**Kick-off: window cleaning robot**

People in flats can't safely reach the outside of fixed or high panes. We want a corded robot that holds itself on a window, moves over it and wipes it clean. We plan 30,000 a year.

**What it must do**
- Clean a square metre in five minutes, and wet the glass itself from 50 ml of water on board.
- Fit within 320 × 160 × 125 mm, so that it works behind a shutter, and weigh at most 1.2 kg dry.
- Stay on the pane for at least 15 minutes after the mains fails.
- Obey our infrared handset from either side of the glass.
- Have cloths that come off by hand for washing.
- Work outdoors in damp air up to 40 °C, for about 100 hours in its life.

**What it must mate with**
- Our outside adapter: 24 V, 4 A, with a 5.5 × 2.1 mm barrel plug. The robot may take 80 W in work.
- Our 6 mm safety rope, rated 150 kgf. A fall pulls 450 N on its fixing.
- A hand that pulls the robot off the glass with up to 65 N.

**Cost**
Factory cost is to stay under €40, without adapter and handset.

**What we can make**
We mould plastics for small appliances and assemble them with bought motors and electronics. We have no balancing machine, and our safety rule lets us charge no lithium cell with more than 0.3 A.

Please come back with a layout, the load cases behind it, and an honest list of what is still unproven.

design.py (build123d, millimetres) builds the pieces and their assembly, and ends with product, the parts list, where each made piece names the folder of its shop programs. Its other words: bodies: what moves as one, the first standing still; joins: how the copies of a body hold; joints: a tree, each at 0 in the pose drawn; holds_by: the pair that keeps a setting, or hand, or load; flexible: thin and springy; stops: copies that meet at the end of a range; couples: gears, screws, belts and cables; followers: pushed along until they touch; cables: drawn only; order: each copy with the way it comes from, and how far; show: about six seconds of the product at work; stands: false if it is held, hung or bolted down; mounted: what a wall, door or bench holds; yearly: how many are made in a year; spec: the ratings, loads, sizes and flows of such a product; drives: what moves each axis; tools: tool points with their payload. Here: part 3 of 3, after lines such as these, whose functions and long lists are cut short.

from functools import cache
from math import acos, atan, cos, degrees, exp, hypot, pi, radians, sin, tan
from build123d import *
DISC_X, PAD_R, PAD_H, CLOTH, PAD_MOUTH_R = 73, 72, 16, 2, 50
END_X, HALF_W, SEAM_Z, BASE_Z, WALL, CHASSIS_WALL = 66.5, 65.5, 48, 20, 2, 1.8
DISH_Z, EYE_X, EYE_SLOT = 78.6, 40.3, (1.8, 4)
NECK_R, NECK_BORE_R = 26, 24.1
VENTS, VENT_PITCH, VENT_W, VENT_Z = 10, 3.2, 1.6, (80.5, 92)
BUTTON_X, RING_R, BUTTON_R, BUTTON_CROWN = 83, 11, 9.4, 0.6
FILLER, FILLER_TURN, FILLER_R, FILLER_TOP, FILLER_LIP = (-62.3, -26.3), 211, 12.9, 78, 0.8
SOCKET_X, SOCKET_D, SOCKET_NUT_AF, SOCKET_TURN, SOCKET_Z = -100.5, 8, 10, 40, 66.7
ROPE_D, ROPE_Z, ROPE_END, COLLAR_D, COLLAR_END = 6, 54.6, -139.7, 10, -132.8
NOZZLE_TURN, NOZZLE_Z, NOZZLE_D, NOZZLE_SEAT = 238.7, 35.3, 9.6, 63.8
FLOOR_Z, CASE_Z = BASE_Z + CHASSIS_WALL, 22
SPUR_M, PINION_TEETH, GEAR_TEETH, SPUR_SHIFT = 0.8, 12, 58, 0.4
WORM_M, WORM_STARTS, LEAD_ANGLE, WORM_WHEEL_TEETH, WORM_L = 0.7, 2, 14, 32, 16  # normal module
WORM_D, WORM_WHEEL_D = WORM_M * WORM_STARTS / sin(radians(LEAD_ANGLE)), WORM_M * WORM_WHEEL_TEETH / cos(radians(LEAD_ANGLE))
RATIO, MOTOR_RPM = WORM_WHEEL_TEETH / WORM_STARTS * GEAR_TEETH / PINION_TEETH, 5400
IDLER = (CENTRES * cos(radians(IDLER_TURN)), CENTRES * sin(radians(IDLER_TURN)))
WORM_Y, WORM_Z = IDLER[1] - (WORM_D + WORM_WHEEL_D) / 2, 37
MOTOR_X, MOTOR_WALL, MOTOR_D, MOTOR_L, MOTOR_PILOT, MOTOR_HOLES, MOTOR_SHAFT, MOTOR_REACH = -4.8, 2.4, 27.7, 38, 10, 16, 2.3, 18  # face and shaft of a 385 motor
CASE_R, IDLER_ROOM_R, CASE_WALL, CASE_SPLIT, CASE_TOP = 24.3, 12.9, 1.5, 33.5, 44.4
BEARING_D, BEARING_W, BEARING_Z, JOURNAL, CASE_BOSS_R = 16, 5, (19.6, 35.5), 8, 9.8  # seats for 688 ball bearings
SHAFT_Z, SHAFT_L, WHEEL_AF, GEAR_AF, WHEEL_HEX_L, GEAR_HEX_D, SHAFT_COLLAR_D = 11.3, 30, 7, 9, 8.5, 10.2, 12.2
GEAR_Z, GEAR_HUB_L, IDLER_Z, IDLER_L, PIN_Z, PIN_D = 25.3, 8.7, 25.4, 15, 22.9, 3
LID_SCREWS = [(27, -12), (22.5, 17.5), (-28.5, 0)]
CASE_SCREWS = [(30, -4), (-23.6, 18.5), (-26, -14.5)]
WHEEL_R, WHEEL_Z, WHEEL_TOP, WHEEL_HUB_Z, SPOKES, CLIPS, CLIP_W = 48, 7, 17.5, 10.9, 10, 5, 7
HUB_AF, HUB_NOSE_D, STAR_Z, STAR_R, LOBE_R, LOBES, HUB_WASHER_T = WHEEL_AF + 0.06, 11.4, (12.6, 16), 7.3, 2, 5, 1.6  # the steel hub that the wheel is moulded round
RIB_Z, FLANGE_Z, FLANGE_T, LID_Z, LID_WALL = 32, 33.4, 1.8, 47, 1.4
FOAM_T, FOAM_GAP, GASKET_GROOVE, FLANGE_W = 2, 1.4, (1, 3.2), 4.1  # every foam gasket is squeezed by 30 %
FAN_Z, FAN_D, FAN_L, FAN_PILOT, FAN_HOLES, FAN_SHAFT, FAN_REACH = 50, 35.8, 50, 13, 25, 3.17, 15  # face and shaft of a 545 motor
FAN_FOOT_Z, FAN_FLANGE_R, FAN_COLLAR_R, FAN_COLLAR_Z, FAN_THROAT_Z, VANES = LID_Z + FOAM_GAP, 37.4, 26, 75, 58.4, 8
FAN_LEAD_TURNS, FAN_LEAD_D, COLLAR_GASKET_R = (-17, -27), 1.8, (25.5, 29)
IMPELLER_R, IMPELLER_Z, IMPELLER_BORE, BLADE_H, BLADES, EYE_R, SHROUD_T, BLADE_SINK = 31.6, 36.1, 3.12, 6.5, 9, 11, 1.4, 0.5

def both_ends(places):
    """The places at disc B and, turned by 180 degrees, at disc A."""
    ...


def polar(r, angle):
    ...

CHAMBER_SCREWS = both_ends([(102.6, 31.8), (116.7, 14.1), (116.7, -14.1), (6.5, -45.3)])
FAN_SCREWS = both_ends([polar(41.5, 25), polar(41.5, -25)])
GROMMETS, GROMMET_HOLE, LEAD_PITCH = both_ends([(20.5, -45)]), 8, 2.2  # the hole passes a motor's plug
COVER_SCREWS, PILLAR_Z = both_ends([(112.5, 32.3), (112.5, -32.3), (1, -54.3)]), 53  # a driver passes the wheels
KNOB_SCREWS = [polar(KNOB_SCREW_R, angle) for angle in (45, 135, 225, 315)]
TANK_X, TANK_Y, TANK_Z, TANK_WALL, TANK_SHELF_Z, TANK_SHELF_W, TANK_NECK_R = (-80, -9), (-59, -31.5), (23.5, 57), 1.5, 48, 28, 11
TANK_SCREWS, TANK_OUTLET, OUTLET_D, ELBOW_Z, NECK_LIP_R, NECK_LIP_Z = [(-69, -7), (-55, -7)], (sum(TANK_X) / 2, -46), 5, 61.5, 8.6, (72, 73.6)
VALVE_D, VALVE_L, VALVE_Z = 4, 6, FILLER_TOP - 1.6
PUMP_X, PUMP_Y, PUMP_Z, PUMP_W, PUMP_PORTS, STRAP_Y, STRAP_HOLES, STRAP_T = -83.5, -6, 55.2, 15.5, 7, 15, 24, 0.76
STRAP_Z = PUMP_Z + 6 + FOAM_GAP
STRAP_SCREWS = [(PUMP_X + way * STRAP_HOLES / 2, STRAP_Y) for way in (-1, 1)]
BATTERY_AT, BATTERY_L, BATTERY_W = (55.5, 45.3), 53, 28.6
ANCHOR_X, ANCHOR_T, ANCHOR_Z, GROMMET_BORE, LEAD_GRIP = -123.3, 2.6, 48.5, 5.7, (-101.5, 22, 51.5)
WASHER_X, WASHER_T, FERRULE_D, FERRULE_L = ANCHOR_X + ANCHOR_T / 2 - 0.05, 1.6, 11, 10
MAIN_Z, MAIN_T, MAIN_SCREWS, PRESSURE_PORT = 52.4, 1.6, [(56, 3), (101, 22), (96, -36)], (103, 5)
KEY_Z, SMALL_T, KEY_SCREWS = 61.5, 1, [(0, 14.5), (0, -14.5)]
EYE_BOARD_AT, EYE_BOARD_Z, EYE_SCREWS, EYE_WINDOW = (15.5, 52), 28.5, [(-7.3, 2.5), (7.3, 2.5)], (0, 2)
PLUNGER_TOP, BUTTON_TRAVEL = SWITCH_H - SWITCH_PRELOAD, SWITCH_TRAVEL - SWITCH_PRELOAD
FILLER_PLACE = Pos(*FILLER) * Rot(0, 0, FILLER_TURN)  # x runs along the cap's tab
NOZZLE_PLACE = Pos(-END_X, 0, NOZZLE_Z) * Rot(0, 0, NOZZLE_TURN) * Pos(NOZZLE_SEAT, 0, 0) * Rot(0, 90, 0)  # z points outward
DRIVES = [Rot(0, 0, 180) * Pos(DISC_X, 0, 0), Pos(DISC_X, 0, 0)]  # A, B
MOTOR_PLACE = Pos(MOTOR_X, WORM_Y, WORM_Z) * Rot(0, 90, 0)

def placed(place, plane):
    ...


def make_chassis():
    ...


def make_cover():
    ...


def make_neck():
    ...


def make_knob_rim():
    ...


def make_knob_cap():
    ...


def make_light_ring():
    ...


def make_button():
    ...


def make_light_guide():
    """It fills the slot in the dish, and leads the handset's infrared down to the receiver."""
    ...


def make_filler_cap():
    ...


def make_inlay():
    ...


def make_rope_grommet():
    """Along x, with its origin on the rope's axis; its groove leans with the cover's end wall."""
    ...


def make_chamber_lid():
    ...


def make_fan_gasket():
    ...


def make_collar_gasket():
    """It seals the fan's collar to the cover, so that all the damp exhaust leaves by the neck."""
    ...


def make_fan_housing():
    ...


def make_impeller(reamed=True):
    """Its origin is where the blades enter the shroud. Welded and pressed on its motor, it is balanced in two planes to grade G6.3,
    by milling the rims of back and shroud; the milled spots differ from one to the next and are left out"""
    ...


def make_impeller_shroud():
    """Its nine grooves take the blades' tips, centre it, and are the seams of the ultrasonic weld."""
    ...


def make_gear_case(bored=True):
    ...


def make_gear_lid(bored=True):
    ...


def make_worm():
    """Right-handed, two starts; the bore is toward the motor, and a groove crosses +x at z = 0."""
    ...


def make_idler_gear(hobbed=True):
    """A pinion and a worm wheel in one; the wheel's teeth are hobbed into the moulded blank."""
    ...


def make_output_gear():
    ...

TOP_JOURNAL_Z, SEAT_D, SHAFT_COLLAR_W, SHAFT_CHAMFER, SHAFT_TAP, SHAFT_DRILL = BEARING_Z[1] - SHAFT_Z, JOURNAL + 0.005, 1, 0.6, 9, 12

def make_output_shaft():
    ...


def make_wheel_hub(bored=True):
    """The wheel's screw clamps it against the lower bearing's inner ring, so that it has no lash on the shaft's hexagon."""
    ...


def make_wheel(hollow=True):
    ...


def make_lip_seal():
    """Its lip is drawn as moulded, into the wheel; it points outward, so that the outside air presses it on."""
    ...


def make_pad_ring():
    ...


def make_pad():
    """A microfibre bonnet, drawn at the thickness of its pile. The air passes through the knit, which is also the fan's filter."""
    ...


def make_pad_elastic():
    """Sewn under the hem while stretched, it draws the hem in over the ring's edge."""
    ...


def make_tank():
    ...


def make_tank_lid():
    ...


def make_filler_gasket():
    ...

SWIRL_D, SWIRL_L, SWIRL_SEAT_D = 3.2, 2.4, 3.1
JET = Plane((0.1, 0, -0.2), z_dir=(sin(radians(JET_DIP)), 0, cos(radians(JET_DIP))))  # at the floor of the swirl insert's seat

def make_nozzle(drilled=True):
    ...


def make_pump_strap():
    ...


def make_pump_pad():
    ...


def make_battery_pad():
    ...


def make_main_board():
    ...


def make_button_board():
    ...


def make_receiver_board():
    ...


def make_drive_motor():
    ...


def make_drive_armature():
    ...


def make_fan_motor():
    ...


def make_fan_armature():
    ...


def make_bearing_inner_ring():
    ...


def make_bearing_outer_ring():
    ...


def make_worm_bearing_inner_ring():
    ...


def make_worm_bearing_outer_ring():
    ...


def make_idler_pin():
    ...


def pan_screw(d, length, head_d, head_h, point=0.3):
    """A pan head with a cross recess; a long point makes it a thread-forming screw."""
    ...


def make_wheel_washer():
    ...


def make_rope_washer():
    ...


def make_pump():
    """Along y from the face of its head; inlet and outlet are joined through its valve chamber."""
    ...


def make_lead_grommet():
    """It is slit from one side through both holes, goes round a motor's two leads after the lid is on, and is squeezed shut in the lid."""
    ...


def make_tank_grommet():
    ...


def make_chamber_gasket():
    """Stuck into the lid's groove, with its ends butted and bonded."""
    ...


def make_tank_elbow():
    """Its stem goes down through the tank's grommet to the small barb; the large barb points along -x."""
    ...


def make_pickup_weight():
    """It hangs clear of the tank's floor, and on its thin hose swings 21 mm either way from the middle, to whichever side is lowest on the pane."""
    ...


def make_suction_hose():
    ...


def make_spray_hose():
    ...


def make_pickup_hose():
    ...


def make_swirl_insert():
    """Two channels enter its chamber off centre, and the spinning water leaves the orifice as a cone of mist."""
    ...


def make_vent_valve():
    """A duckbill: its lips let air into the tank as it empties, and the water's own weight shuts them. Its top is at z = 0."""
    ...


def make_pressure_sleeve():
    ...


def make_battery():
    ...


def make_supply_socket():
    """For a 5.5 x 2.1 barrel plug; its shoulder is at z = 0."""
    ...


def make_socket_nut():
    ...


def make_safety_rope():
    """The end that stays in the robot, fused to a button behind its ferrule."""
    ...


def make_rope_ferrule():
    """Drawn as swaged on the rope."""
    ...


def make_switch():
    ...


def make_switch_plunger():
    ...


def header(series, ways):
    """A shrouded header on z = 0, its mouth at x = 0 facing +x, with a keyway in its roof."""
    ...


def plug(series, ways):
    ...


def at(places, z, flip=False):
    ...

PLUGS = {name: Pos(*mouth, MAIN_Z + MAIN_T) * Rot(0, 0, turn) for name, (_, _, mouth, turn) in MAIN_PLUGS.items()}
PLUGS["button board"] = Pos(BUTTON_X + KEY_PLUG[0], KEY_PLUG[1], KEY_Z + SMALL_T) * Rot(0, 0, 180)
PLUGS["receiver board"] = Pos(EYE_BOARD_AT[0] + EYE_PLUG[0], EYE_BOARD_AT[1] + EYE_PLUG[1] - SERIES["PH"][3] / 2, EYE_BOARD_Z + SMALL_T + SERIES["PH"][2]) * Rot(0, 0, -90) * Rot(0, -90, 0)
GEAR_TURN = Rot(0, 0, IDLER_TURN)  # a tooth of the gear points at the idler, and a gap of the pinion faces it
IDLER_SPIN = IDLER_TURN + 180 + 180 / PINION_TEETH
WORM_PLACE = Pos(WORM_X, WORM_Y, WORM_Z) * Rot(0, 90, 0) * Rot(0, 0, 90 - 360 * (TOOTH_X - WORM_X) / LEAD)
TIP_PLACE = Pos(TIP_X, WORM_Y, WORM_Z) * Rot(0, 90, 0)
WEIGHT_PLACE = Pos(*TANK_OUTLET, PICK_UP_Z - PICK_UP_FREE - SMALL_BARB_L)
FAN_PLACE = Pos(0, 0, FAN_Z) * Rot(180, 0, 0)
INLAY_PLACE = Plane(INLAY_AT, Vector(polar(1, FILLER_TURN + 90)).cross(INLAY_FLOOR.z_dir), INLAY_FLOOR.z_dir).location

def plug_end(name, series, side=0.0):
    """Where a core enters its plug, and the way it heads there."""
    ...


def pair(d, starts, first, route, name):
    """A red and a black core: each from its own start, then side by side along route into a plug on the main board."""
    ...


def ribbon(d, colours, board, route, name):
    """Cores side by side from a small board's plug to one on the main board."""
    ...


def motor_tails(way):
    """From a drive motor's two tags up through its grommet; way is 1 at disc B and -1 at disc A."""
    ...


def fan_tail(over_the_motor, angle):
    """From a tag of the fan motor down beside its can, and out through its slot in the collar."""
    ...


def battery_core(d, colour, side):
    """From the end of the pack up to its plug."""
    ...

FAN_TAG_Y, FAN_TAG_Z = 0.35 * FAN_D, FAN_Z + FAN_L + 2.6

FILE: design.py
leads = [
    *pair(1.8, [[(SOCKET_X + x, 0, SOCKET_Z - 11.5), (SOCKET_X + 0.9 * x, 2, 50.5)] for x in (-2, 2)], (0, 0, -1),
          [(-100.7, 7, 48.4), (-101.2, 14, 49.3), LEAD_GRIP, (-100.4, 28.5, 52.6), (-90, 37, 54), (-72, 38.5, 56), (-30, 39, 56.4), (0, 40.5, 56.4), (25, 40.5, 57), (41, 39.5, 58.2)], "supply"),
    *pair(1.2, motor_tails(-1), (1, 0, 0), [(-19.2, 45, 52), (-13.5, 45, 54.4), (0, 45, 54.6), (25, 45, 54.8), (46, 44.5, 55), (57, 39.5, 56)], "drive A"),
    *pair(1.2, motor_tails(1), (-1, 0, 0), [(21.8, -45, 52), (27.5, -44.6, 54.8), (36, -43, 56), (50, -39.5, 56.2), (60, -32, 56.4)], "drive B"),
    *pair(FAN_LEAD_D, [fan_tail([(1.4, FAN_TAG_Y, FAN_TAG_Z), (9, 8.5, FAN_TAG_Z), (15.8, -1.5, FAN_TAG_Z)], FAN_LEAD_TURNS[0]),
                       fan_tail([(1.4, -FAN_TAG_Y, FAN_TAG_Z), (9, -11.8, FAN_TAG_Z + 0.3), (15.2, -10.2, FAN_TAG_Z - 0.8)], FAN_LEAD_TURNS[1])], (1, 0, 0),
          [(33, -17, 70.4), (35.5, -26, 64.4), (41, -34, 60.4), (47.6, -32.4, 58.6)], "fan"),
    *pair(1, [[(PUMP_X + x, PUMP_Y + 32.5, PUMP_Z)] for x in (-4.5, 4.5)], (0, 1, 0),
          [(-76, 36, 58.8), (-64, 37.5, 59.8), (-40, 38, 60), (0, 42, 60.5), (40, 43, 61.5), (66, 43.5, 60.5), (76, 38, 57.5)], "pump"),
    *(battery_core(1.5, "red", side) for side in (2, 1)), battery_core(1, "white", 0), *(battery_core(1.5, "black", side) for side in (-1, -2)),
    *ribbon(0.9, ("red", "white", "black"), "receiver board", [(16, 48.6, 49), (24, 48.4, 57.5), (36, 46.4, 58.4), (48, 46.2, 58.3), (60, 45.6, 58), (68, 39, 56.8)], "eye"),
    *ribbon(0.9, ("red", "blue", "white", "black"), "button board",  # long enough to lay the cover beside the chassis
            [(54.5, 3, 65), (52.5, 11, 65.2), (57.5, 20, 64.8), (70, 24, 63.6), (88, 24, 63), (99, 15, 62.6), (101, 0, 62.2), (101, -16, 61.6), (101, -32, 60), (99, -43, 57.6),
             (95.5, -50, 56.6), (90, -53, 56.4), (85.6, -50.8, 56.4)], "button"),
]


# ================================================================ order of assembly
def copies(name, first, last=None):
    return [f"{name}-{k}" for k in range(first, (last or first) + 1)]


def put(names, way=None, travel=20):
    step = {"put": [names] if isinstance(names, str) else names}
    return step | {"from": [round(v, 4) for v in way], "travel": travel} if way else step


ABOVE, BELOW = (0, 0, 1), (0, 0, -1)


def plug_in(copy, name):
    return put(copy, tuple(-plug_end(name, "PH")[1]), 6)


def drive_steps(n):
    out = (-1 if n == 1 else 1, 0, 0)
    helix = {"lead": round(pi * WORM_WHEEL_D / tan(radians(LEAD_ANGLE))), "at": list((DRIVES[n - 1] * Pos(*IDLER, IDLER_Z)).position)}  # its slanted teeth turn it as it goes in
    bearing = lambda k: [f"Bearing inner ring-{2 * n - 2 + k}", f"Bearing outer ring-{2 * n - 2 + k}"]
    return [
        {"group": f"motor {n}", "steps": [put([f"Drive motor-{n}", f"Drive armature-{n}"]), put(f"Worm-{n}", out), put([f"Worm bearing inner ring-{n}", f"Worm bearing outer ring-{n}"], out, 8)]},
        {"group": f"output {n}", "steps": [put(f"Output shaft-{n}"), put(f"Output gear-{n}", BELOW, 25), put(bearing(1), BELOW), put(bearing(2), ABOVE)]},
        {"group": f"drive {n}", "steps": [
            put(f"Gear case-{n}"), put(f"@motor {n}", (-out[0], 0, 0), 32), put(copies("Motor screw", 2 * n - 1, 2 * n), out, 35), put(f"Idler pin-{n}", ABOVE),
            put(f"@output {n}", ABOVE, 35), put(f"Idler gear-{n}", ABOVE, 25) | helix | {"grease": "worm, teeth and idler pin: 1.5 g of PAO and PTFE gear grease, NLGI 2"},
            put(f"Gear lid-{n}", ABOVE), put(copies("Gear lid screw", 3 * n - 2, 3 * n), ABOVE)]}]


def disc_steps(n):
    return [put(f"Lip seal-{n}", BELOW), {"group": f"wheel {n}", "steps": [put(f"Wheel hub-{n}"), put(f"Wheel-{n}", ABOVE)]},  # joined in the mould
            put(f"@wheel {n}", BELOW), put(f"Wheel washer-{n}", BELOW), put(f"Wheel screw-{n}", BELOW),
            {"group": f"pad {n}", "steps": [put(f"Pad ring-{n}"), {"put": [f"Pad-{n}"], "in_place": "opened"}, {"put": [f"Pad elastic-{n}"], "in_place": "opened"}]}, put(f"@pad {n}", BELOW)]


def disc_body(n):
    names = ("Output shaft", "Output gear", "Wheel hub", "Wheel", "Wheel washer", "Wheel screw", "Pad ring", "Pad", "Pad elastic")
    return [f"{name}-{n}" for name in names] + copies("Bearing inner ring", 2 * n - 1, 2 * n)


def listed(steps):
    return [copy for step in steps for copy in (listed(step["steps"]) if "group" in step else step["put"]) if not copy.startswith("@")]


MAIN_HEADERS = ["Supply header-1", "Battery header-1", "Fan header-1", *copies("Motor header", 1, 2), "Pump header-1", "Receiver header-1", "Button header-1"]
MOVING = {"disc A": disc_body(1), "disc B": disc_body(2), "idler A": ["Idler gear-1"], "idler B": ["Idler gear-2"],
          "rotor A": ["Drive armature-1", "Worm-1", "Worm bearing inner ring-1"], "rotor B": ["Drive armature-2", "Worm-2", "Worm bearing inner ring-2"],
          "fan": ["Fan armature-1", "Impeller-1", "Impeller shroud-1"], "button": ["Button-1"], "plunger": ["Switch plunger-1"]}
ORDER = [
    *drive_steps(1), *drive_steps(2),
    put("Chassis-1"), put("@drive 1", ABOVE, 50), put("@drive 2", ABOVE, 50), put(copies("Drive screw", 1, 6), ABOVE),
    {"group": "chamber lid", "steps": [put("Chamber lid-1"), put("Chamber gasket-1", BELOW)]},
    put("@chamber lid", ABOVE, 40), put(copies("Chamber screw", 1, 8), ABOVE), put(copies("Lead grommet", 1, 2), ABOVE, 10),
    {"group": "impeller", "steps": [put("Impeller-1"), put("Impeller shroud-1", BELOW)]},
    {"group": "fan", "steps": [put("Fan housing-1"), put(["Fan motor-1", "Fan armature-1"], ABOVE, 45), put(copies("Fan motor screw", 1, 2), BELOW),
                               put("@impeller", BELOW) | {"balance": "run on its own motor, and trimmed in two planes to G6.3"}]},
    put("Fan gasket-1", ABOVE), put("@fan", ABOVE, 35), put(copies("Fan screw", 1, 4), ABOVE),
    {"group": "nozzle", "steps": [put("Nozzle-1"), put("Swirl insert-1", tuple(placed(NOZZLE_PLACE, JET).z_dir), 8)]}, put("@nozzle", (*polar(1, NOZZLE_TURN), 0), 15),
    {"group": "pick-up", "steps": [put("Pickup hose-1"), put("Pickup weight-1", BELOW, 8)]},
    {"group": "tank lid", "steps": [put("Tank lid-1"), put("Tank grommet-1", ABOVE, 10), put("Tank elbow-1", ABOVE), put("@pick-up", BELOW, 10)]},
    {"group": "tank", "steps": [put("Tank-1"), put("@tank lid", ABOVE, 40)]}, put("@tank", ABOVE, 45),
    put("Pump-1", ABOVE), {"group": "strap", "steps": [put("Pump strap-1"), put("Pump pad-1", BELOW)]}, put("@strap", ABOVE), put(copies("Sprayer screw", 1, 4), ABOVE),
    {"put": ["Suction hose-1"], "in_place": "threaded"}, {"put": ["Spray hose-1"], "in_place": "threaded"},
    put("Filler gasket-1", ABOVE), put("Battery pad-1", ABOVE, 40), put("Battery-1", ABOVE, 40),
    {"group": "receiver", "steps": [put("Receiver board-1"), put("Upright header-1", ABOVE)]}, put("@receiver", ABOVE, 40), put(copies("Receiver board screw", 1, 2), ABOVE, 35),
    put("Pressure sleeve-1", ABOVE),
    {"group": "main board", "steps": [put("Main board-1"), put(MAIN_HEADERS, ABOVE)]}, put("@main board", ABOVE), put(copies("Main board screw", 1, 3), ABOVE),
    plug_in("Supply plug-1", "supply"), plug_in("Battery plug-1", "battery"), plug_in("Fan plug-1", "fan"), plug_in("Motor plug-1", "drive A"), plug_in("Motor plug-2", "drive B"),
    plug_in("Pump plug-1", "pump"), plug_in("Receiver plug-1", "eye"), plug_in("Receiver plug-2", "receiver board"), plug_in("Button plug-1", "button"),
    {"group": "button board", "steps": [put("Button board-1"), put(["Switch-1", "Switch plunger-1"], ABOVE), put("Button header-2", ABOVE), plug_in("Button plug-2", "button board")]},
    {"group": "rope", "steps": [put("Safety rope-1"), put("Rope ferrule-1", (-1, 0, 0), 35)]},
    {"group": "cover", "steps": [
        put("Cover-1"), put("Neck-1", ABOVE), put("Knob rim-1", ABOVE, 30), put(copies("Knob screw", 1, 4), BELOW), put("Knob cap-1", ABOVE), put("Inlay-1", ABOVE),
        put("Collar gasket-1", BELOW), put("Light guide-1", BELOW),
        put("Rope grommet-1", (-1, 0, 0), 12), put("Rope washer-1", (1, 0, 0), 12), put("@rope", (1, 0, 0), 24), put("Socket nut-1", ABOVE), put("Supply socket-1", BELOW),
        put("Light ring-1", BELOW), put("Button-1", BELOW), put("@button board", BELOW), put(copies("Button board screw", 1, 2), BELOW)]},
    put("@cover", ABOVE, 65), put(copies("Cover screw", 1, 6), BELOW, 45),
    *disc_steps(1), *disc_steps(2),
    {"group": "filler cap", "steps": [put("Filler cap-1"), put("Vent valve-1", BELOW)]}, put("@filler cap", ABOVE, 25),
]


if __name__ == "__main__":
    gear_case, gear_lid, worm, idler, gear, shaft = make_gear_case(), make_gear_lid(), make_worm(), make_idler_gear(), make_output_gear(), make_output_shaft()
    wheel, seal, ring, pad, washer, pin, lead_grommet = make_wheel(), make_lip_seal(), make_pad_ring(), make_pad(), make_wheel_washer(), make_idler_pin(), make_lead_grommet()
    hub, elastic, tip_inner, tip_outer = make_wheel_hub(), make_pad_elastic(), make_worm_bearing_inner_ring(), make_worm_bearing_outer_ring()
    motor, rotor, inner, outer = make_drive_motor(), make_drive_armature(), make_bearing_inner_ring(), make_bearing_outer_ring()
    screw_22, long_22 = pan_screw(2.2, 6.5, 4.2, 1.8, 1.8), pan_screw(2.2, 9.5, 4.2, 1.8, 1.8)
    screw_26, screw_29 = pan_screw(2.6, 8, 4.9, 2.2, 2.1), pan_screw(2.9, 9.5, 5.5, 2.4, 2.3)
    screw_m25, screw_m3, screw_m4 = pan_screw(2.5, 5, 5, 2.1), pan_screw(3, 6, 5.6, 2.4), pan_screw(4, 8, 8, 3.1)
    ph2, ph2_plug, ph3_plug, ph4, ph4_plug = header("PH", 2), plug("PH", 2), plug("PH", 3), header("PH", 4), plug("PH", 4)
    assembly = Compound(children=[
        Location() * make_chassis(),  # Chassis-1
        Location() * make_cover(),  # Cover-1
        Location() * make_neck(),  # Neck-1
        Location() * make_knob_rim(),  # Knob rim-1
        Location() * make_knob_cap(),  # Knob cap-1
        Pos(BUTTON_X, 0, 0) * make_light_ring(),  # Light ring-1
        Pos(BUTTON_X, 0, 0) * make_button(),  # Button-1
        FILLER_PLACE * make_filler_cap(),  # Filler cap-1
        Pos(*FILLER, VALVE_Z) * make_vent_valve(),  # Vent valve-1
        Location() * make_light_guide(),  # Light guide-1
        INLAY_PLACE * make_inlay(),  # Inlay-1
        Pos(0, 0, ROPE_Z) * make_rope_grommet(),  # Rope grommet-1
        Pos(0, 0, ROPE_Z) * make_safety_rope(),  # Safety rope-1
        Pos(WASHER_X, 0, ROPE_Z) * Rot(0, 90, 0) * make_rope_washer(),  # Rope washer-1
        Pos(WASHER_X + WASHER_T, 0, ROPE_Z) * Rot(0, 90, 0) * make_rope_ferrule(),  # Rope ferrule-1
        Pos(SOCKET_X, 0, SOCKET_Z - 2) * make_supply_socket(),  # Supply socket-1
        Pos(SOCKET_X, 0, SOCKET_Z) * Rot(0, 0, SOCKET_TURN) * make_socket_nut(),  # Socket nut-1
        Location() * make_chamber_lid(),  # Chamber lid-1
        Pos(0, 0, FLANGE_Z - FOAM_T) * make_chamber_gasket(),  # Chamber gasket-1
        *[place * lead_grommet for place in at(GROMMETS[::-1], LID_Z)],  # Lead grommet
        Pos(0, 0, LID_Z) * make_fan_gasket(),  # Fan gasket-1

        Location() * make_fan_housing(),  # Fan housing-1
        Pos(0, 0, FAN_COLLAR_Z + FOAM_GAP - FOAM_T) * make_collar_gasket(),  # Collar gasket-1
        FAN_PLACE * make_fan_motor(),  # Fan motor-1
        FAN_PLACE * make_fan_armature(),  # Fan armature-1
        Pos(0, 0, IMPELLER_Z) * make_impeller(),  # Impeller-1
        Pos(0, 0, IMPELLER_Z) * make_impeller_shroud(),  # Impeller shroud-1
        *[drive * gear_case for drive in DRIVES],  # Gear case
        *[drive * gear_lid for drive in DRIVES],  # Gear lid
        *[drive * MOTOR_PLACE * motor for drive in DRIVES],  # Drive motor
        *[drive * MOTOR_PLACE * rotor for drive in DRIVES],  # Drive armature
        *[drive * WORM_PLACE * worm for drive in DRIVES],  # Worm
        *[drive * TIP_PLACE * tip_inner for drive in DRIVES],  # Worm bearing inner ring
        *[drive * TIP_PLACE * tip_outer for drive in DRIVES],  # Worm bearing outer ring
        *[drive * Pos(*IDLER, PIN_Z) * pin for drive in DRIVES],  # Idler pin
        *[drive * Pos(*IDLER, IDLER_Z) * Rot(0, 0, IDLER_SPIN) * idler for drive in DRIVES],  # Idler gear
        *[drive * Pos(0, 0, GEAR_Z) * GEAR_TURN * gear for drive in DRIVES],  # Output gear
        *[drive * Pos(0, 0, SHAFT_Z) * GEAR_TURN * shaft for drive in DRIVES],  # Output shaft
        *[drive * Pos(0, 0, z) * inner for drive in DRIVES for z in BEARING_Z],  # Bearing inner ring
        *[drive * Pos(0, 0, z) * outer for drive in DRIVES for z in BEARING_Z],  # Bearing outer ring
        *[drive * seal for drive in DRIVES],  # Lip seal
        *[drive * GEAR_TURN * hub for drive in DRIVES],  # Wheel hub
        *[drive * GEAR_TURN * wheel for drive in DRIVES],  # Wheel
        *[drive * GEAR_TURN * ring for drive in DRIVES],  # Pad ring
        *[drive * pad for drive in DRIVES],  # Pad
        *[drive * elastic for drive in DRIVES],  # Pad elastic
        Location() * make_tank(),  # Tank-1
        Location() * make_tank_lid(),  # Tank lid-1
        Pos(*FILLER, TANK_Z[1] + TANK_WALL) * make_filler_gasket(),  # Filler gasket-1
        Pos(*TANK_OUTLET, TANK_Z[1] + TANK_WALL) * make_tank_grommet(),  # Tank grommet-1
        Pos(*TANK_OUTLET, ELBOW_Z) * make_tank_elbow(),  # Tank elbow-1
        Location() * make_pickup_hose(),  # Pickup hose-1
        WEIGHT_PLACE * make_pickup_weight(),  # Pickup weight-1
        NOZZLE_PLACE * make_nozzle(),  # Nozzle-1
        NOZZLE_PLACE * JET.location * make_swirl_insert(),  # Swirl insert-1
        Pos(PUMP_X, PUMP_Y, PUMP_Z) * make_pump(),  # Pump-1
        Pos(PUMP_X, STRAP_Y, STRAP_Z) * make_pump_strap(),  # Pump strap-1
        Pos(PUMP_X, STRAP_Y, STRAP_Z - FOAM_T) * make_pump_pad(),  # Pump pad-1
        Location() * make_suction_hose(),  # Suction hose-1
        Location() * make_spray_hose(),  # Spray hose-1
        Pos(*BATTERY_AT, FLOOR_Z) * make_battery_pad(),  # Battery pad-1
        Pos(*BATTERY_AT, FLOOR_Z + FOAM_T + BATTERY_W / 2) * make_battery(),  # Battery-1
        Pos(*PRESSURE_PORT, LID_Z - 0.5) * make_pressure_sleeve(),  # Pressure sleeve-1
        Pos(0, 0, MAIN_Z) * make_main_board(),  # Main board-1
        Pos(BUTTON_X, 0, KEY_Z) * make_button_board(),  # Button board-1
        Pos(*EYE_BOARD_AT, EYE_BOARD_Z) * make_receiver_board(),  # Receiver board-1
        Pos(BUTTON_X, 0, KEY_Z + SMALL_T) * make_switch(),  # Switch-1
        Pos(BUTTON_X, 0, KEY_Z + SMALL_T) * make_switch_plunger(),  # Switch plunger-1
        PLUGS["supply"] * header("Micro-Fit", 2),  # Supply header-1
        PLUGS["supply"] * plug("Micro-Fit", 2),  # Supply plug-1
        PLUGS["battery"] * header("XH", 5),  # Battery header-1
        PLUGS["battery"] * plug("XH", 5),  # Battery plug-1
        PLUGS["fan"] * header("VH", 2),  # Fan header-1
        PLUGS["fan"] * plug("VH", 2),  # Fan plug-1
        *[PLUGS[name] * ph2 for name in ("drive A", "drive B")],  # Motor header
        *[PLUGS[name] * ph2_plug for name in ("drive A", "drive B")],  # Motor plug
        PLUGS["pump"] * header("ZH", 2),  # Pump header-1
        PLUGS["pump"] * plug("ZH", 2),  # Pump plug-1
        PLUGS["eye"] * header("PH", 3),  # Receiver header-1
        PLUGS["receiver board"] * header("PH", 3),  # Upright header-1
        *[PLUGS[name] * ph3_plug for name in ("eye", "receiver board")],  # Receiver plug
        *[PLUGS[name] * ph4 for name in ("button", "button board")],  # Button header
        *[PLUGS[name] * ph4_plug for name in ("button", "button board")],  # Button plug
        *[drive * MOTOR_PLACE * place * screw_m25 for drive in DRIVES for place in at(both_ends([(0, MOTOR_HOLES / 2)]), MOTOR_WALL)],  # Motor screw
        *[drive * place * screw_26 for drive in DRIVES for place in at(LID_SCREWS, CASE_SPLIT + 2)],  # Gear lid screw
        *[drive * place * screw_26 for drive in DRIVES for place in at(CASE_SCREWS, CASE_SPLIT)],  # Drive screw
        *[place * screw_26 for place in at(CHAMBER_SCREWS, FLANGE_Z + FLANGE_T)],  # Chamber screw
        *[place * screw_m3 for place in at(both_ends([(0, FAN_HOLES / 2)]), FAN_Z - 2.5, True)],  # Fan motor screw
        *[place * screw_26 for place in at(FAN_SCREWS, FAN_FOOT_Z + 1.6)],  # Fan screw
        *[place * screw_26 for place in at(TANK_SCREWS, TANK_Z[1] + TANK_WALL) + at(STRAP_SCREWS, STRAP_Z + STRAP_T)],  # Sprayer screw
        *[place * screw_22 for place in at(MAIN_SCREWS, MAIN_Z + MAIN_T)],  # Main board screw
        *[Pos(BUTTON_X, 0) * place * screw_22 for place in at(KEY_SCREWS, KEY_Z, True)],  # Button board screw
        *[Pos(*EYE_BOARD_AT) * place * screw_22 for place in at(EYE_SCREWS, EYE_BOARD_Z + SMALL_T)],  # Receiver board screw
        *[place * long_22 for place in at(KNOB_SCREWS, DISH_Z - WALL, True)],  # Knob screw
        *[place * screw_29 for place in at(COVER_SCREWS, PILLAR_Z - 1.8, True)],  # Cover screw
        *[drive * Pos(0, 0, WHEEL_HUB_Z - HUB_WASHER_T) * washer for drive in DRIVES],  # Wheel washer
        *[drive * Pos(0, 0, WHEEL_HUB_Z - HUB_WASHER_T) * Rot(180, 0, 0) * screw_m4 for drive in DRIVES],  # Wheel screw
    ])

BLACK, INSIDE = "#232325 plastic", "#1a1a1a plastic"
SWING = 30  # of the body about its pivot disc, to either side
DRIVE_MOTOR = f"brushed DC motor RS-385, closed can, stainless shaft, 24 V 0.75 A, {MOTOR_RPM} rpm at 20 mN m, 18 W input"
FAN_MOTOR = "brushed DC motor RS-545, vented at both ends, ball bearings, knurled shaft, 12 V 4.6 A, 23000 rpm at 16 mN m, 55 W input"


def made(name, material, finish):
    return {name: {"folder": name.lower().replace(" ", "_"), "material": material, "finish": finish}}


def tapped(holes, d, pitch):
    return [{"male": False, "d": d, "pitch": pitch, "from": [0, y, 0], "to": [0, y, -4.5]} for y in (-holes / 2, holes / 2)]


def connector(name, grams):
    return {"bought": name, "finish": "#f0ece0 plastic", "material": "PA6", "grams": grams}


product = {
    "name": "Twin-disc window cleaning robot",
    "yearly": 30000,
    "pieces": {
        **made("Chassis", "ABS", BLACK), **made("Cover", "ABS", BLACK), **made("Neck", "ABS", BLACK), **made("Knob rim", "ABS", "#8c8c8e plastic"),
        **made("Knob cap", "ABS", BLACK), **made("Light ring", "PC", "#8fe8e4 plastic"), **made("Button", "ABS", BLACK),
        **made("Filler cap", "silicone", "#262626 rubber"), **made("Inlay", "PC", "#404043 plastic"), **made("Rope grommet", "rubber EPDM", "#262626 rubber"),
        **made("Light guide", "PC", "#140a0c plastic"),  # dyed black to the eye, and clear to infrared
        **made("Chamber lid", "ABS", INSIDE), **made("Collar gasket", "foam", "dark grey foam"), **made("Fan gasket", "foam", "dark grey foam"),
        **made("Filler gasket", "foam", "dark grey foam"), **made("Pump pad", "foam", "dark grey foam"),
        **made("Fan housing", "PP-GF30", INSIDE), **made("Impeller", "PA6-GF30", "#d8d4c4 plastic"), **made("Impeller shroud", "PA6-GF30", "#d8d4c4 plastic"),
        **made("Gear case", "PA6-GF30", "#4a4a4a plastic"), **made("Gear lid", "PA6-GF30", "#4a4a4a plastic"), **made("Worm", "brass C360", "brass"),
        **made("Idler gear", "acetal (POM)", "white plastic"), **made("Output gear", "PA6-GF30", "#d8d4c4 plastic"), **made("Wheel hub", "sintered stainless steel", "stainless steel"),
        "Output shaft": {"folder": "output_shaft", "material": "free-cutting steel 11SMnPb30", "finish": "nickel",
                         "threads": [{"male": False, "d": 4, "pitch": 0.7, "from": [0, 0, 0], "to": [0, 0, SHAFT_TAP]}]},
        **made("Lip seal", "rubber NBR", "black rubber"), **made("Wheel", "ABS", INSIDE), **made("Pad ring", "PP", INSIDE), **made("Pad", "fabric", "#747474 fabric"),
        **made("Tank", "PP", "#e4e8ea plastic"), **made("Tank lid", "PP", "#3a3a3c plastic"), **made("Nozzle", "ABS", INSIDE),
        **made("Pump strap", "galvanised steel DX51D", "zinc steel"), **made("Battery pad", "foam", "dark grey foam"),
        **made("Main board", "FR4", "green"), **made("Button board", "FR4", "green"), **made("Receiver board", "FR4", "green"),
        "Drive motor": {"bought": DRIVE_MOTOR, "finish": "zinc steel", "material": "steel", "grams": 44, "threads": tapped(MOTOR_HOLES, 2.5, 0.45)},
        "Drive armature": {"bought": DRIVE_MOTOR, "finish": "steel", "material": "steel", "grams": 20},
        "Fan motor": {"bought": FAN_MOTOR, "finish": "blackened steel", "material": "steel", "grams": 100, "threads": tapped(FAN_HOLES, 3, 0.5)},
        "Fan armature": {"bought": FAN_MOTOR, "finish": "steel", "material": "steel", "grams": 50},
        "Bearing inner ring": {"bought": "BEARING 688"}, "Bearing outer ring": {"bought": "BEARING 688"},  # 688-2RS, sealed and greased; the balls are left out
        "Worm bearing inner ring": {"bought": "BEARING 683"}, "Worm bearing outer ring": {"bought": "BEARING 683"},  # 683-2Z, likewise
        "Idler pin": {"bought": "ISO2338 3x20"},  # the floors of its two holes shut it in
        "Pump": {"bought": "diaphragm water pump 030, 5 V 1 W, 1 bar, with check valves", "finish": "#d0d0d0 plastic", "material": "PP", "grams": 15},
        "Suction hose": {"bought": "silicone hose 4.5 x 2.5", "finish": "#dfe6e8 rubber", "material": "silicone", "grams": 1, "flexible": True},
        "Spray hose": {"bought": "silicone hose 4.5 x 2.5, short", "finish": "#dfe6e8 rubber", "material": "silicone", "grams": 0.7, "flexible": True},
        "Pressure sleeve": {"bought": "silicone tube 9 x 6", "finish": "#dfe6e8 rubber", "material": "silicone", "grams": 0.2},
        "Pickup hose": {"bought": "soft silicone hose 2 x 1", "finish": "#dfe6e8 rubber", "material": "silicone", "grams": 0.1, "flexible": True},
        "Pickup weight": {"bought": "stainless pick-up weight 8 x 11 with barb, for 1 mm hose", "finish": "stainless steel", "material": "stainless steel 304", "grams": 4.2},
        "Tank elbow": {"bought": "barbed reducing elbow, 2.5 to 1 mm hose", "finish": "white plastic", "material": "PP", "grams": 0.2},
        "Tank grommet": {"bought": "rubber grommet for a 5 mm hole, 2.7 bore", "finish": "black rubber", "material": "rubber EPDM", "grams": 0.1},
        "Swirl insert": {"bought": "swirl spray insert 3.2 mm, orifice 0.4, 50 degree cone", "finish": INSIDE, "material": "acetal (POM)", "grams": 0.02},
        "Vent valve": {"bought": "silicone duckbill valve 4 mm", "finish": "#dfe6e8 rubber", "material": "silicone", "grams": 0.05},
        "Lead grommet": {"bought": "split rubber grommet for an 8 mm hole, two cores of 1.2", "finish": "black rubber", "material": "rubber EPDM", "grams": 0.3},
        "Chamber gasket": {"bought": "self-adhesive EPDM sponge strip 2 x 2", "finish": "dark grey foam", "material": "foam", "grams": 0.5},
        "Pad elastic": {"bought": "woven elastic band 4 mm", "finish": "#747474 fabric", "material": "fabric", "grams": 0.8},
        "Battery": {"bought": "high-rate lithium-ion battery pack 4S 14500, 14.8 V 600 mAh 6 A, with balancing protection board and thermistor", "finish": "#1450c8 plastic", "grams": 70},
        "Supply socket": {"bought": "DC panel socket 5.5 x 2.1, 24 V 5 A, M8 x 0.75", "finish": "chrome", "material": "brass", "grams": 3,
                          "threads": [{"male": True, "d": SOCKET_D, "pitch": 0.75, "from": [0, 0, 0], "to": [0, 0, 5.9]}]},
        "Socket nut": {"bought": "panel nut M8 x 0.75", "finish": "chrome", "material": "brass", "grams": 0.7,
                       "threads": [{"male": False, "d": SOCKET_D, "pitch": 0.75, "from": [0, 0, 0], "to": [0, 0, 2.2]}]},
        "Safety rope": {"bought": "braided polyester rope 6 mm, 150 kgf", "finish": "#3c3c3c fabric", "material": "fabric", "grams": 1},
        "Rope washer": {"bought": "ISO7089 M6"},
        "Rope ferrule": {"bought": "aluminium stop ferrule for 6 mm fibre rope", "finish": "aluminium", "material": "aluminium 1050-H14", "grams": 1.9},
        "Switch": {"bought": "soft tact switch 6 x 6 x 5, 1.3 mm travel, 12 V 50 mA", "finish": "black plastic", "grams": 0.2},
        "Switch plunger": {"bought": "soft tact switch 6 x 6 x 5, 1.3 mm travel, 12 V 50 mA", "finish": "black plastic", "grams": 0.05},
        "Supply header": connector("Molex Micro-Fit 3.0 header 43650-0200, 5 A", 0.6), "Supply plug": connector("Molex Micro-Fit 3.0 plug 43645-0200, 5 A", 0.6),
        "Battery header": connector("JST S5B-XH-A header, two pins a pole, 6 A", 0.6), "Battery plug": connector("JST XHP-5 plug, two pins a pole, 6 A", 0.5),
        "Fan header": connector("JST S2P-VH header, red, 10 A", 0.9), "Fan plug": connector("JST VHR-2N plug, red, 10 A", 0.6),
        "Motor header": connector("JST S2B-PH-K header, 2 A", 0.1), "Motor plug": connector("JST PHR-2 plug, 2 A", 0.1),
        "Pump header": connector("JST S2B-ZR-SM4A-TF header, 1 A", 0.1), "Pump plug": connector("JST ZHR-2 plug, 1 A", 0.05),
        "Receiver header": connector("JST S3B-PH-K header", 0.2), "Upright header": connector("JST B3B-PH-K header", 0.2), "Receiver plug": connector("JST PHR-3 plug", 0.1),
        "Button header": connector("JST S4B-PH-K header", 0.2), "Button plug": connector("JST PHR-4 plug", 0.1),
        # The machine screws are locked by a nylon patch, which their names leave out
        "Motor screw": {"bought": "ISO7045 M2.5x5"}, "Fan motor screw": {"bought": "ISO7045 M3x6"}, "Wheel screw": {"bought": "ISO7045 M4x8"},
        "Wheel washer": {"bought": "thick washer DIN 7349 M4, 4.3 x 12 x 1.6", "finish": "stainless steel", "material": "stainless steel 304", "grams": 1.2},
        **{f"{name} screw": {"bought": "TAPPING 2.6x8"} for name in ("Gear lid", "Drive", "Chamber", "Fan", "Sprayer")},
        "Main board screw": {"bought": "TAPPING 2.2x6.5"}, "Button board screw": {"bought": "TAPPING 2.2x6.5"}, "Receiver board screw": {"bought": "TAPPING 2.2x6.5"},
        "Knob screw": {"bought": "TAPPING 2.2x9.5"}, "Cover screw": {"bought": "TAPPING 2.9x9.5"},
    },
    "bodies": MOVING | {"body": [copy for copy in listed(ORDER) if not any(copy in moving for moving in MOVING.values())]},
    "stands": False, "mounted": ["Pad-1"],  # at work the pane holds it by the suction in both pads, and off duty it stands on them
    "joins": [
        *(join for n in (1, 2) for join in (
            [f"Worm-{n}", f"Drive armature-{n}", "press"], [f"Worm bearing inner ring-{n}", f"Worm-{n}", "press"], [f"Idler pin-{n}", f"Gear case-{n}", "press"], [f"Output gear-{n}", f"Output shaft-{n}", "press"],
            [f"Bearing inner ring-{2 * n - 1}", f"Output shaft-{n}", "press"], [f"Bearing inner ring-{2 * n}", f"Output shaft-{n}", "press"],
            [f"Wheel-{n}", f"Wheel hub-{n}", "overmould"], [f"Pad elastic-{n}", f"Pad-{n}", "sew"],
            [f"Lip seal-{n}", "Chassis-1", "glue"], [f"Lead grommet-{n}", "Chamber lid-1", "press"], [f"Pad ring-{n}", f"Wheel-{n}", "snap"])),
        ["Impeller-1", "Fan armature-1", "press"], ["Impeller shroud-1", "Impeller-1", "weld"], ["Tank lid-1", "Tank-1", "weld"], ["Nozzle-1", "Chassis-1", "glue"],
        ["Suction hose-1", "Pump-1", "press"], ["Suction hose-1", "Tank elbow-1", "press"], ["Tank elbow-1", "Tank grommet-1", "press"], ["Tank grommet-1", "Tank lid-1", "press"],
        ["Pickup hose-1", "Tank elbow-1", "press"], ["Pickup weight-1", "Pickup hose-1", "press"],
        ["Spray hose-1", "Pump-1", "press"], ["Spray hose-1", "Nozzle-1", "press"], ["Swirl insert-1", "Nozzle-1", "press"],
        ["Rope grommet-1", "Cover-1", "press"], ["Safety rope-1", "Rope grommet-1", "press"],  # the grommet only steadies the rope; ferrule and washer take its pull
        ["Rope ferrule-1", "Safety rope-1", "crimp"], ["Knob cap-1", "Knob rim-1", "snap"], ["Filler cap-1", "Tank lid-1", "snap"], ["Vent valve-1", "Filler cap-1", "press"],
        ["Inlay-1", "Cover-1", "glue"], ["Light guide-1", "Cover-1", "glue"], ["Collar gasket-1", "Cover-1", "glue"], ["Chamber gasket-1", "Chamber lid-1", "glue"],
        ["Battery pad-1", "Chassis-1", "glue"], ["Battery-1", "Battery pad-1", "glue"], ["Pump pad-1", "Pump strap-1", "glue"],
        *([header_copy, "Main board-1", "solder"] for header_copy in MAIN_HEADERS),
        ["Button header-2", "Button board-1", "solder"], ["Switch-1", "Button board-1", "solder"], ["Upright header-1", "Receiver board-1", "solder"],
        *([header_copy.replace("header", "plug"), header_copy, "press"] for header_copy in [*MAIN_HEADERS, "Button header-2"]), ["Receiver plug-2", "Upright header-1", "press"],
    ],
    "joints": [
        {"name": "disc A", "type": "hinge", "on": "disc A", "moves": "body", "at": [-DISC_X, 0, BASE_Z], "axis": [0, 0, -1]},
        {"name": "disc B", "type": "hinge", "on": "body", "moves": "disc B", "at": [DISC_X, 0, BASE_Z], "axis": [0, 0, 1]},
        *(joint for name, way in (("A", -1), ("B", 1)) for joint in (
            {"name": f"idler {name}", "type": "hinge", "on": "body", "moves": f"idler {name}", "at": [way * (DISC_X + IDLER[0]), way * IDLER[1], WORM_Z], "axis": [0, 0, 1]},
            {"name": f"rotor {name}", "type": "hinge", "on": "body", "moves": f"rotor {name}", "at": [way * (DISC_X + MOTOR_X), way * WORM_Y, WORM_Z], "axis": [way, 0, 0]})),
        {"name": "fan", "type": "hinge", "on": "body", "moves": "fan", "at": [0, 0, FAN_Z], "axis": [0, 0, 1]},
        {"name": "button", "type": "slide", "on": "body", "moves": "button", "at": [BUTTON_X, 0, 68], "axis": [0, 0, -1], "range": [0, BUTTON_TRAVEL], "holds_by": ["Button-1", "Switch plunger-1"]},
        {"name": "plunger", "type": "slide", "on": "body", "moves": "plunger", "at": [BUTTON_X, 0, 66], "axis": [0, 0, -1], "range": [0, BUTTON_TRAVEL], "holds_by": ["Switch plunger-1", "Switch-1"]},
    ],
    "followers": [{"joint": "plunger", "between": ["Switch plunger-1", "Button-1"], "toward": -1}],  # the switch's own spring lifts both
    "stops": [{"joint": "button", "at": 0, "between": ["Button-1", "Light ring-1"]}, {"joint": "plunger", "at": BUTTON_TRAVEL, "between": ["Switch plunger-1", "Switch-1"]}],
    "couples": [couple for name, n in (("A", 1), ("B", 2)) for couple in (
        {"follows": f"idler {name}", "drive": f"disc {name}", "ratio": -GEAR_TEETH / PINION_TEETH, "between": [f"Idler gear-{n}", f"Output gear-{n}"]},
        {"follows": f"rotor {name}", "drive": f"idler {name}", "ratio": -WORM_WHEEL_TEETH / WORM_STARTS, "starts": WORM_STARTS, "between": [f"Worm-{n}", f"Idler gear-{n}"]})],
    "drives": [
        *({"joint": f"disc {name}", "by": [f"Drive motor-{n}", f"Drive armature-{n}"], "rated": 1.04, "peak": 1.6, "speed": round(MOTOR_RPM * 6 / RATIO)} for name, n in (("A", 1), ("B", 2))),
        {"joint": "fan", "by": ["Fan motor-1", "Fan armature-1"], "rated": 0.016, "peak": 0.017, "speed": 23000 * 6},
    ],
    "tools": [{"on": "Tank-1", "at": [sum(TANK_X) / 2, sum(TANK_Y) / 2, sum(TANK_Z) / 2], "payload_kg": 0.05}],
    # Rails: 24 V, 4 A from the adapter by the socket, a Micro-Fit pair of 18 AWG and a 5 A fuse; 14.8 V, 6 A from the battery, which is charged to 16.8 V at 0.3 A while the fan rests;
    #   a MOSFET for the adapter and a diode for the battery join them into the motor rail, from which come 5 V, 0.5 A and 3.3 V, 0.1 A.
    #   In work it takes about 75 W. The fan flat out (2.3 A), both drives at their rating (1.5 A) and pump and logic (0.1 A) would make 3.9 A,
    #   so the controller reads the adapter's current across a shunt, and holds it to 3.3 A, or 80 W, by lowering the reference of both bridges, never the fan's pulse.
    # Fan, 12 V, 4.6 A at most (ramped up): low-side MOSFET with a gate driver, pulsed from either source to hold the chamber at 2.8 kPa, which takes about 37 W; VH pair, 18 AWG.
    #   It starts only on a full pack. Once the mains is back after a power cut, the discs only walk the robot to the user's hand, by the handset,
    #   and the spray rests until the pack is full again. At the first slip that the gyro feels, both discs rest.
    #   A pack run down to 12.8 V still gives full speed. In a power cut the discs rest, and the battery holds 2.2 kPa for 20 minutes, or 2.8 kPa if the gyro feels a slip.
    # Drives, 0.75 A (limited to 1.1 A): a DRV8870 each, PH pairs, 24 AWG. Both run at each step: one spins its pad, whose drag swings the body,
    #   and the other turns back at the body's own rate, so that its pad stands still on the glass and adds its grip to the swing.
    # Pump, 5 V, 0.2 A: low-side MOSFET, ZH pair, 28 AWG. Battery: XH, two cores a pole and its thermistor's white one. Gyro, pressure sensor and upper receiver lie on the main board.
    # Lower receiver: three-core lead. Button and lamps: four-core lead. A press cuts both bridges by their inputs, and the controller then keeps discs and spray stopped;
    #   at two seconds it stops the fan, and at five a transistor resets a controller that doesn't answer.
    "cables": leads,
    "order": ORDER,
    "show": [
        {"move": {"button": BUTTON_TRAVEL}, "seconds": 0.3}, {"light": True, "move": {"button": 0, "fan": 720}, "seconds": 0.5},
        {"move": {"fan": 2160, "disc A": SWING, "disc B": 360}, "seconds": 1}, {"move": {"fan": 4680, "disc A": -SWING, "disc B": -270}, "seconds": 1.7},
        {"move": {"fan": 7200, "disc A": SWING, "disc B": 360}, "seconds": 1.7}, {"move": {"fan": 8640, "disc A": 0, "disc B": 0}, "seconds": 1},
    ],
    "spec": {
        "size": [290, 144, 110], "grams": 1020, "volts": 24, "watts": 80,
        "flows": [*({"of": "air", "bar": 0.028, "in": [way * (DISC_X + 20), 0, CLOTH + 2], "out": [VENT_PITCH / 2, way * (NECK_R - 1), sum(VENT_Z) / 2]} for way in (-1, 1)),
                  {"of": "water", "bar": 1, "in": [TANK_X[0] + 15, sum(TANK_Y) / 2, sum(TANK_Z) / 2], "out": list((NOZZLE_PLACE * JET.location * Pos(0, 0, SWIRL_L - 0.2)).position)}],
        # a fall into the rope, with the pads off the glass; pulling it off the glass by the knob; a disc stalled at the frame
        "loads": [{"on": "Safety rope-1", "newtons": 450, "way": [-1, 0, 0]}, {"on": "Knob rim-1", "newtons": 65, "way": [0, 0, 1]}, {"joint": "disc B", "newton_metres": 1.6}],
    },
}
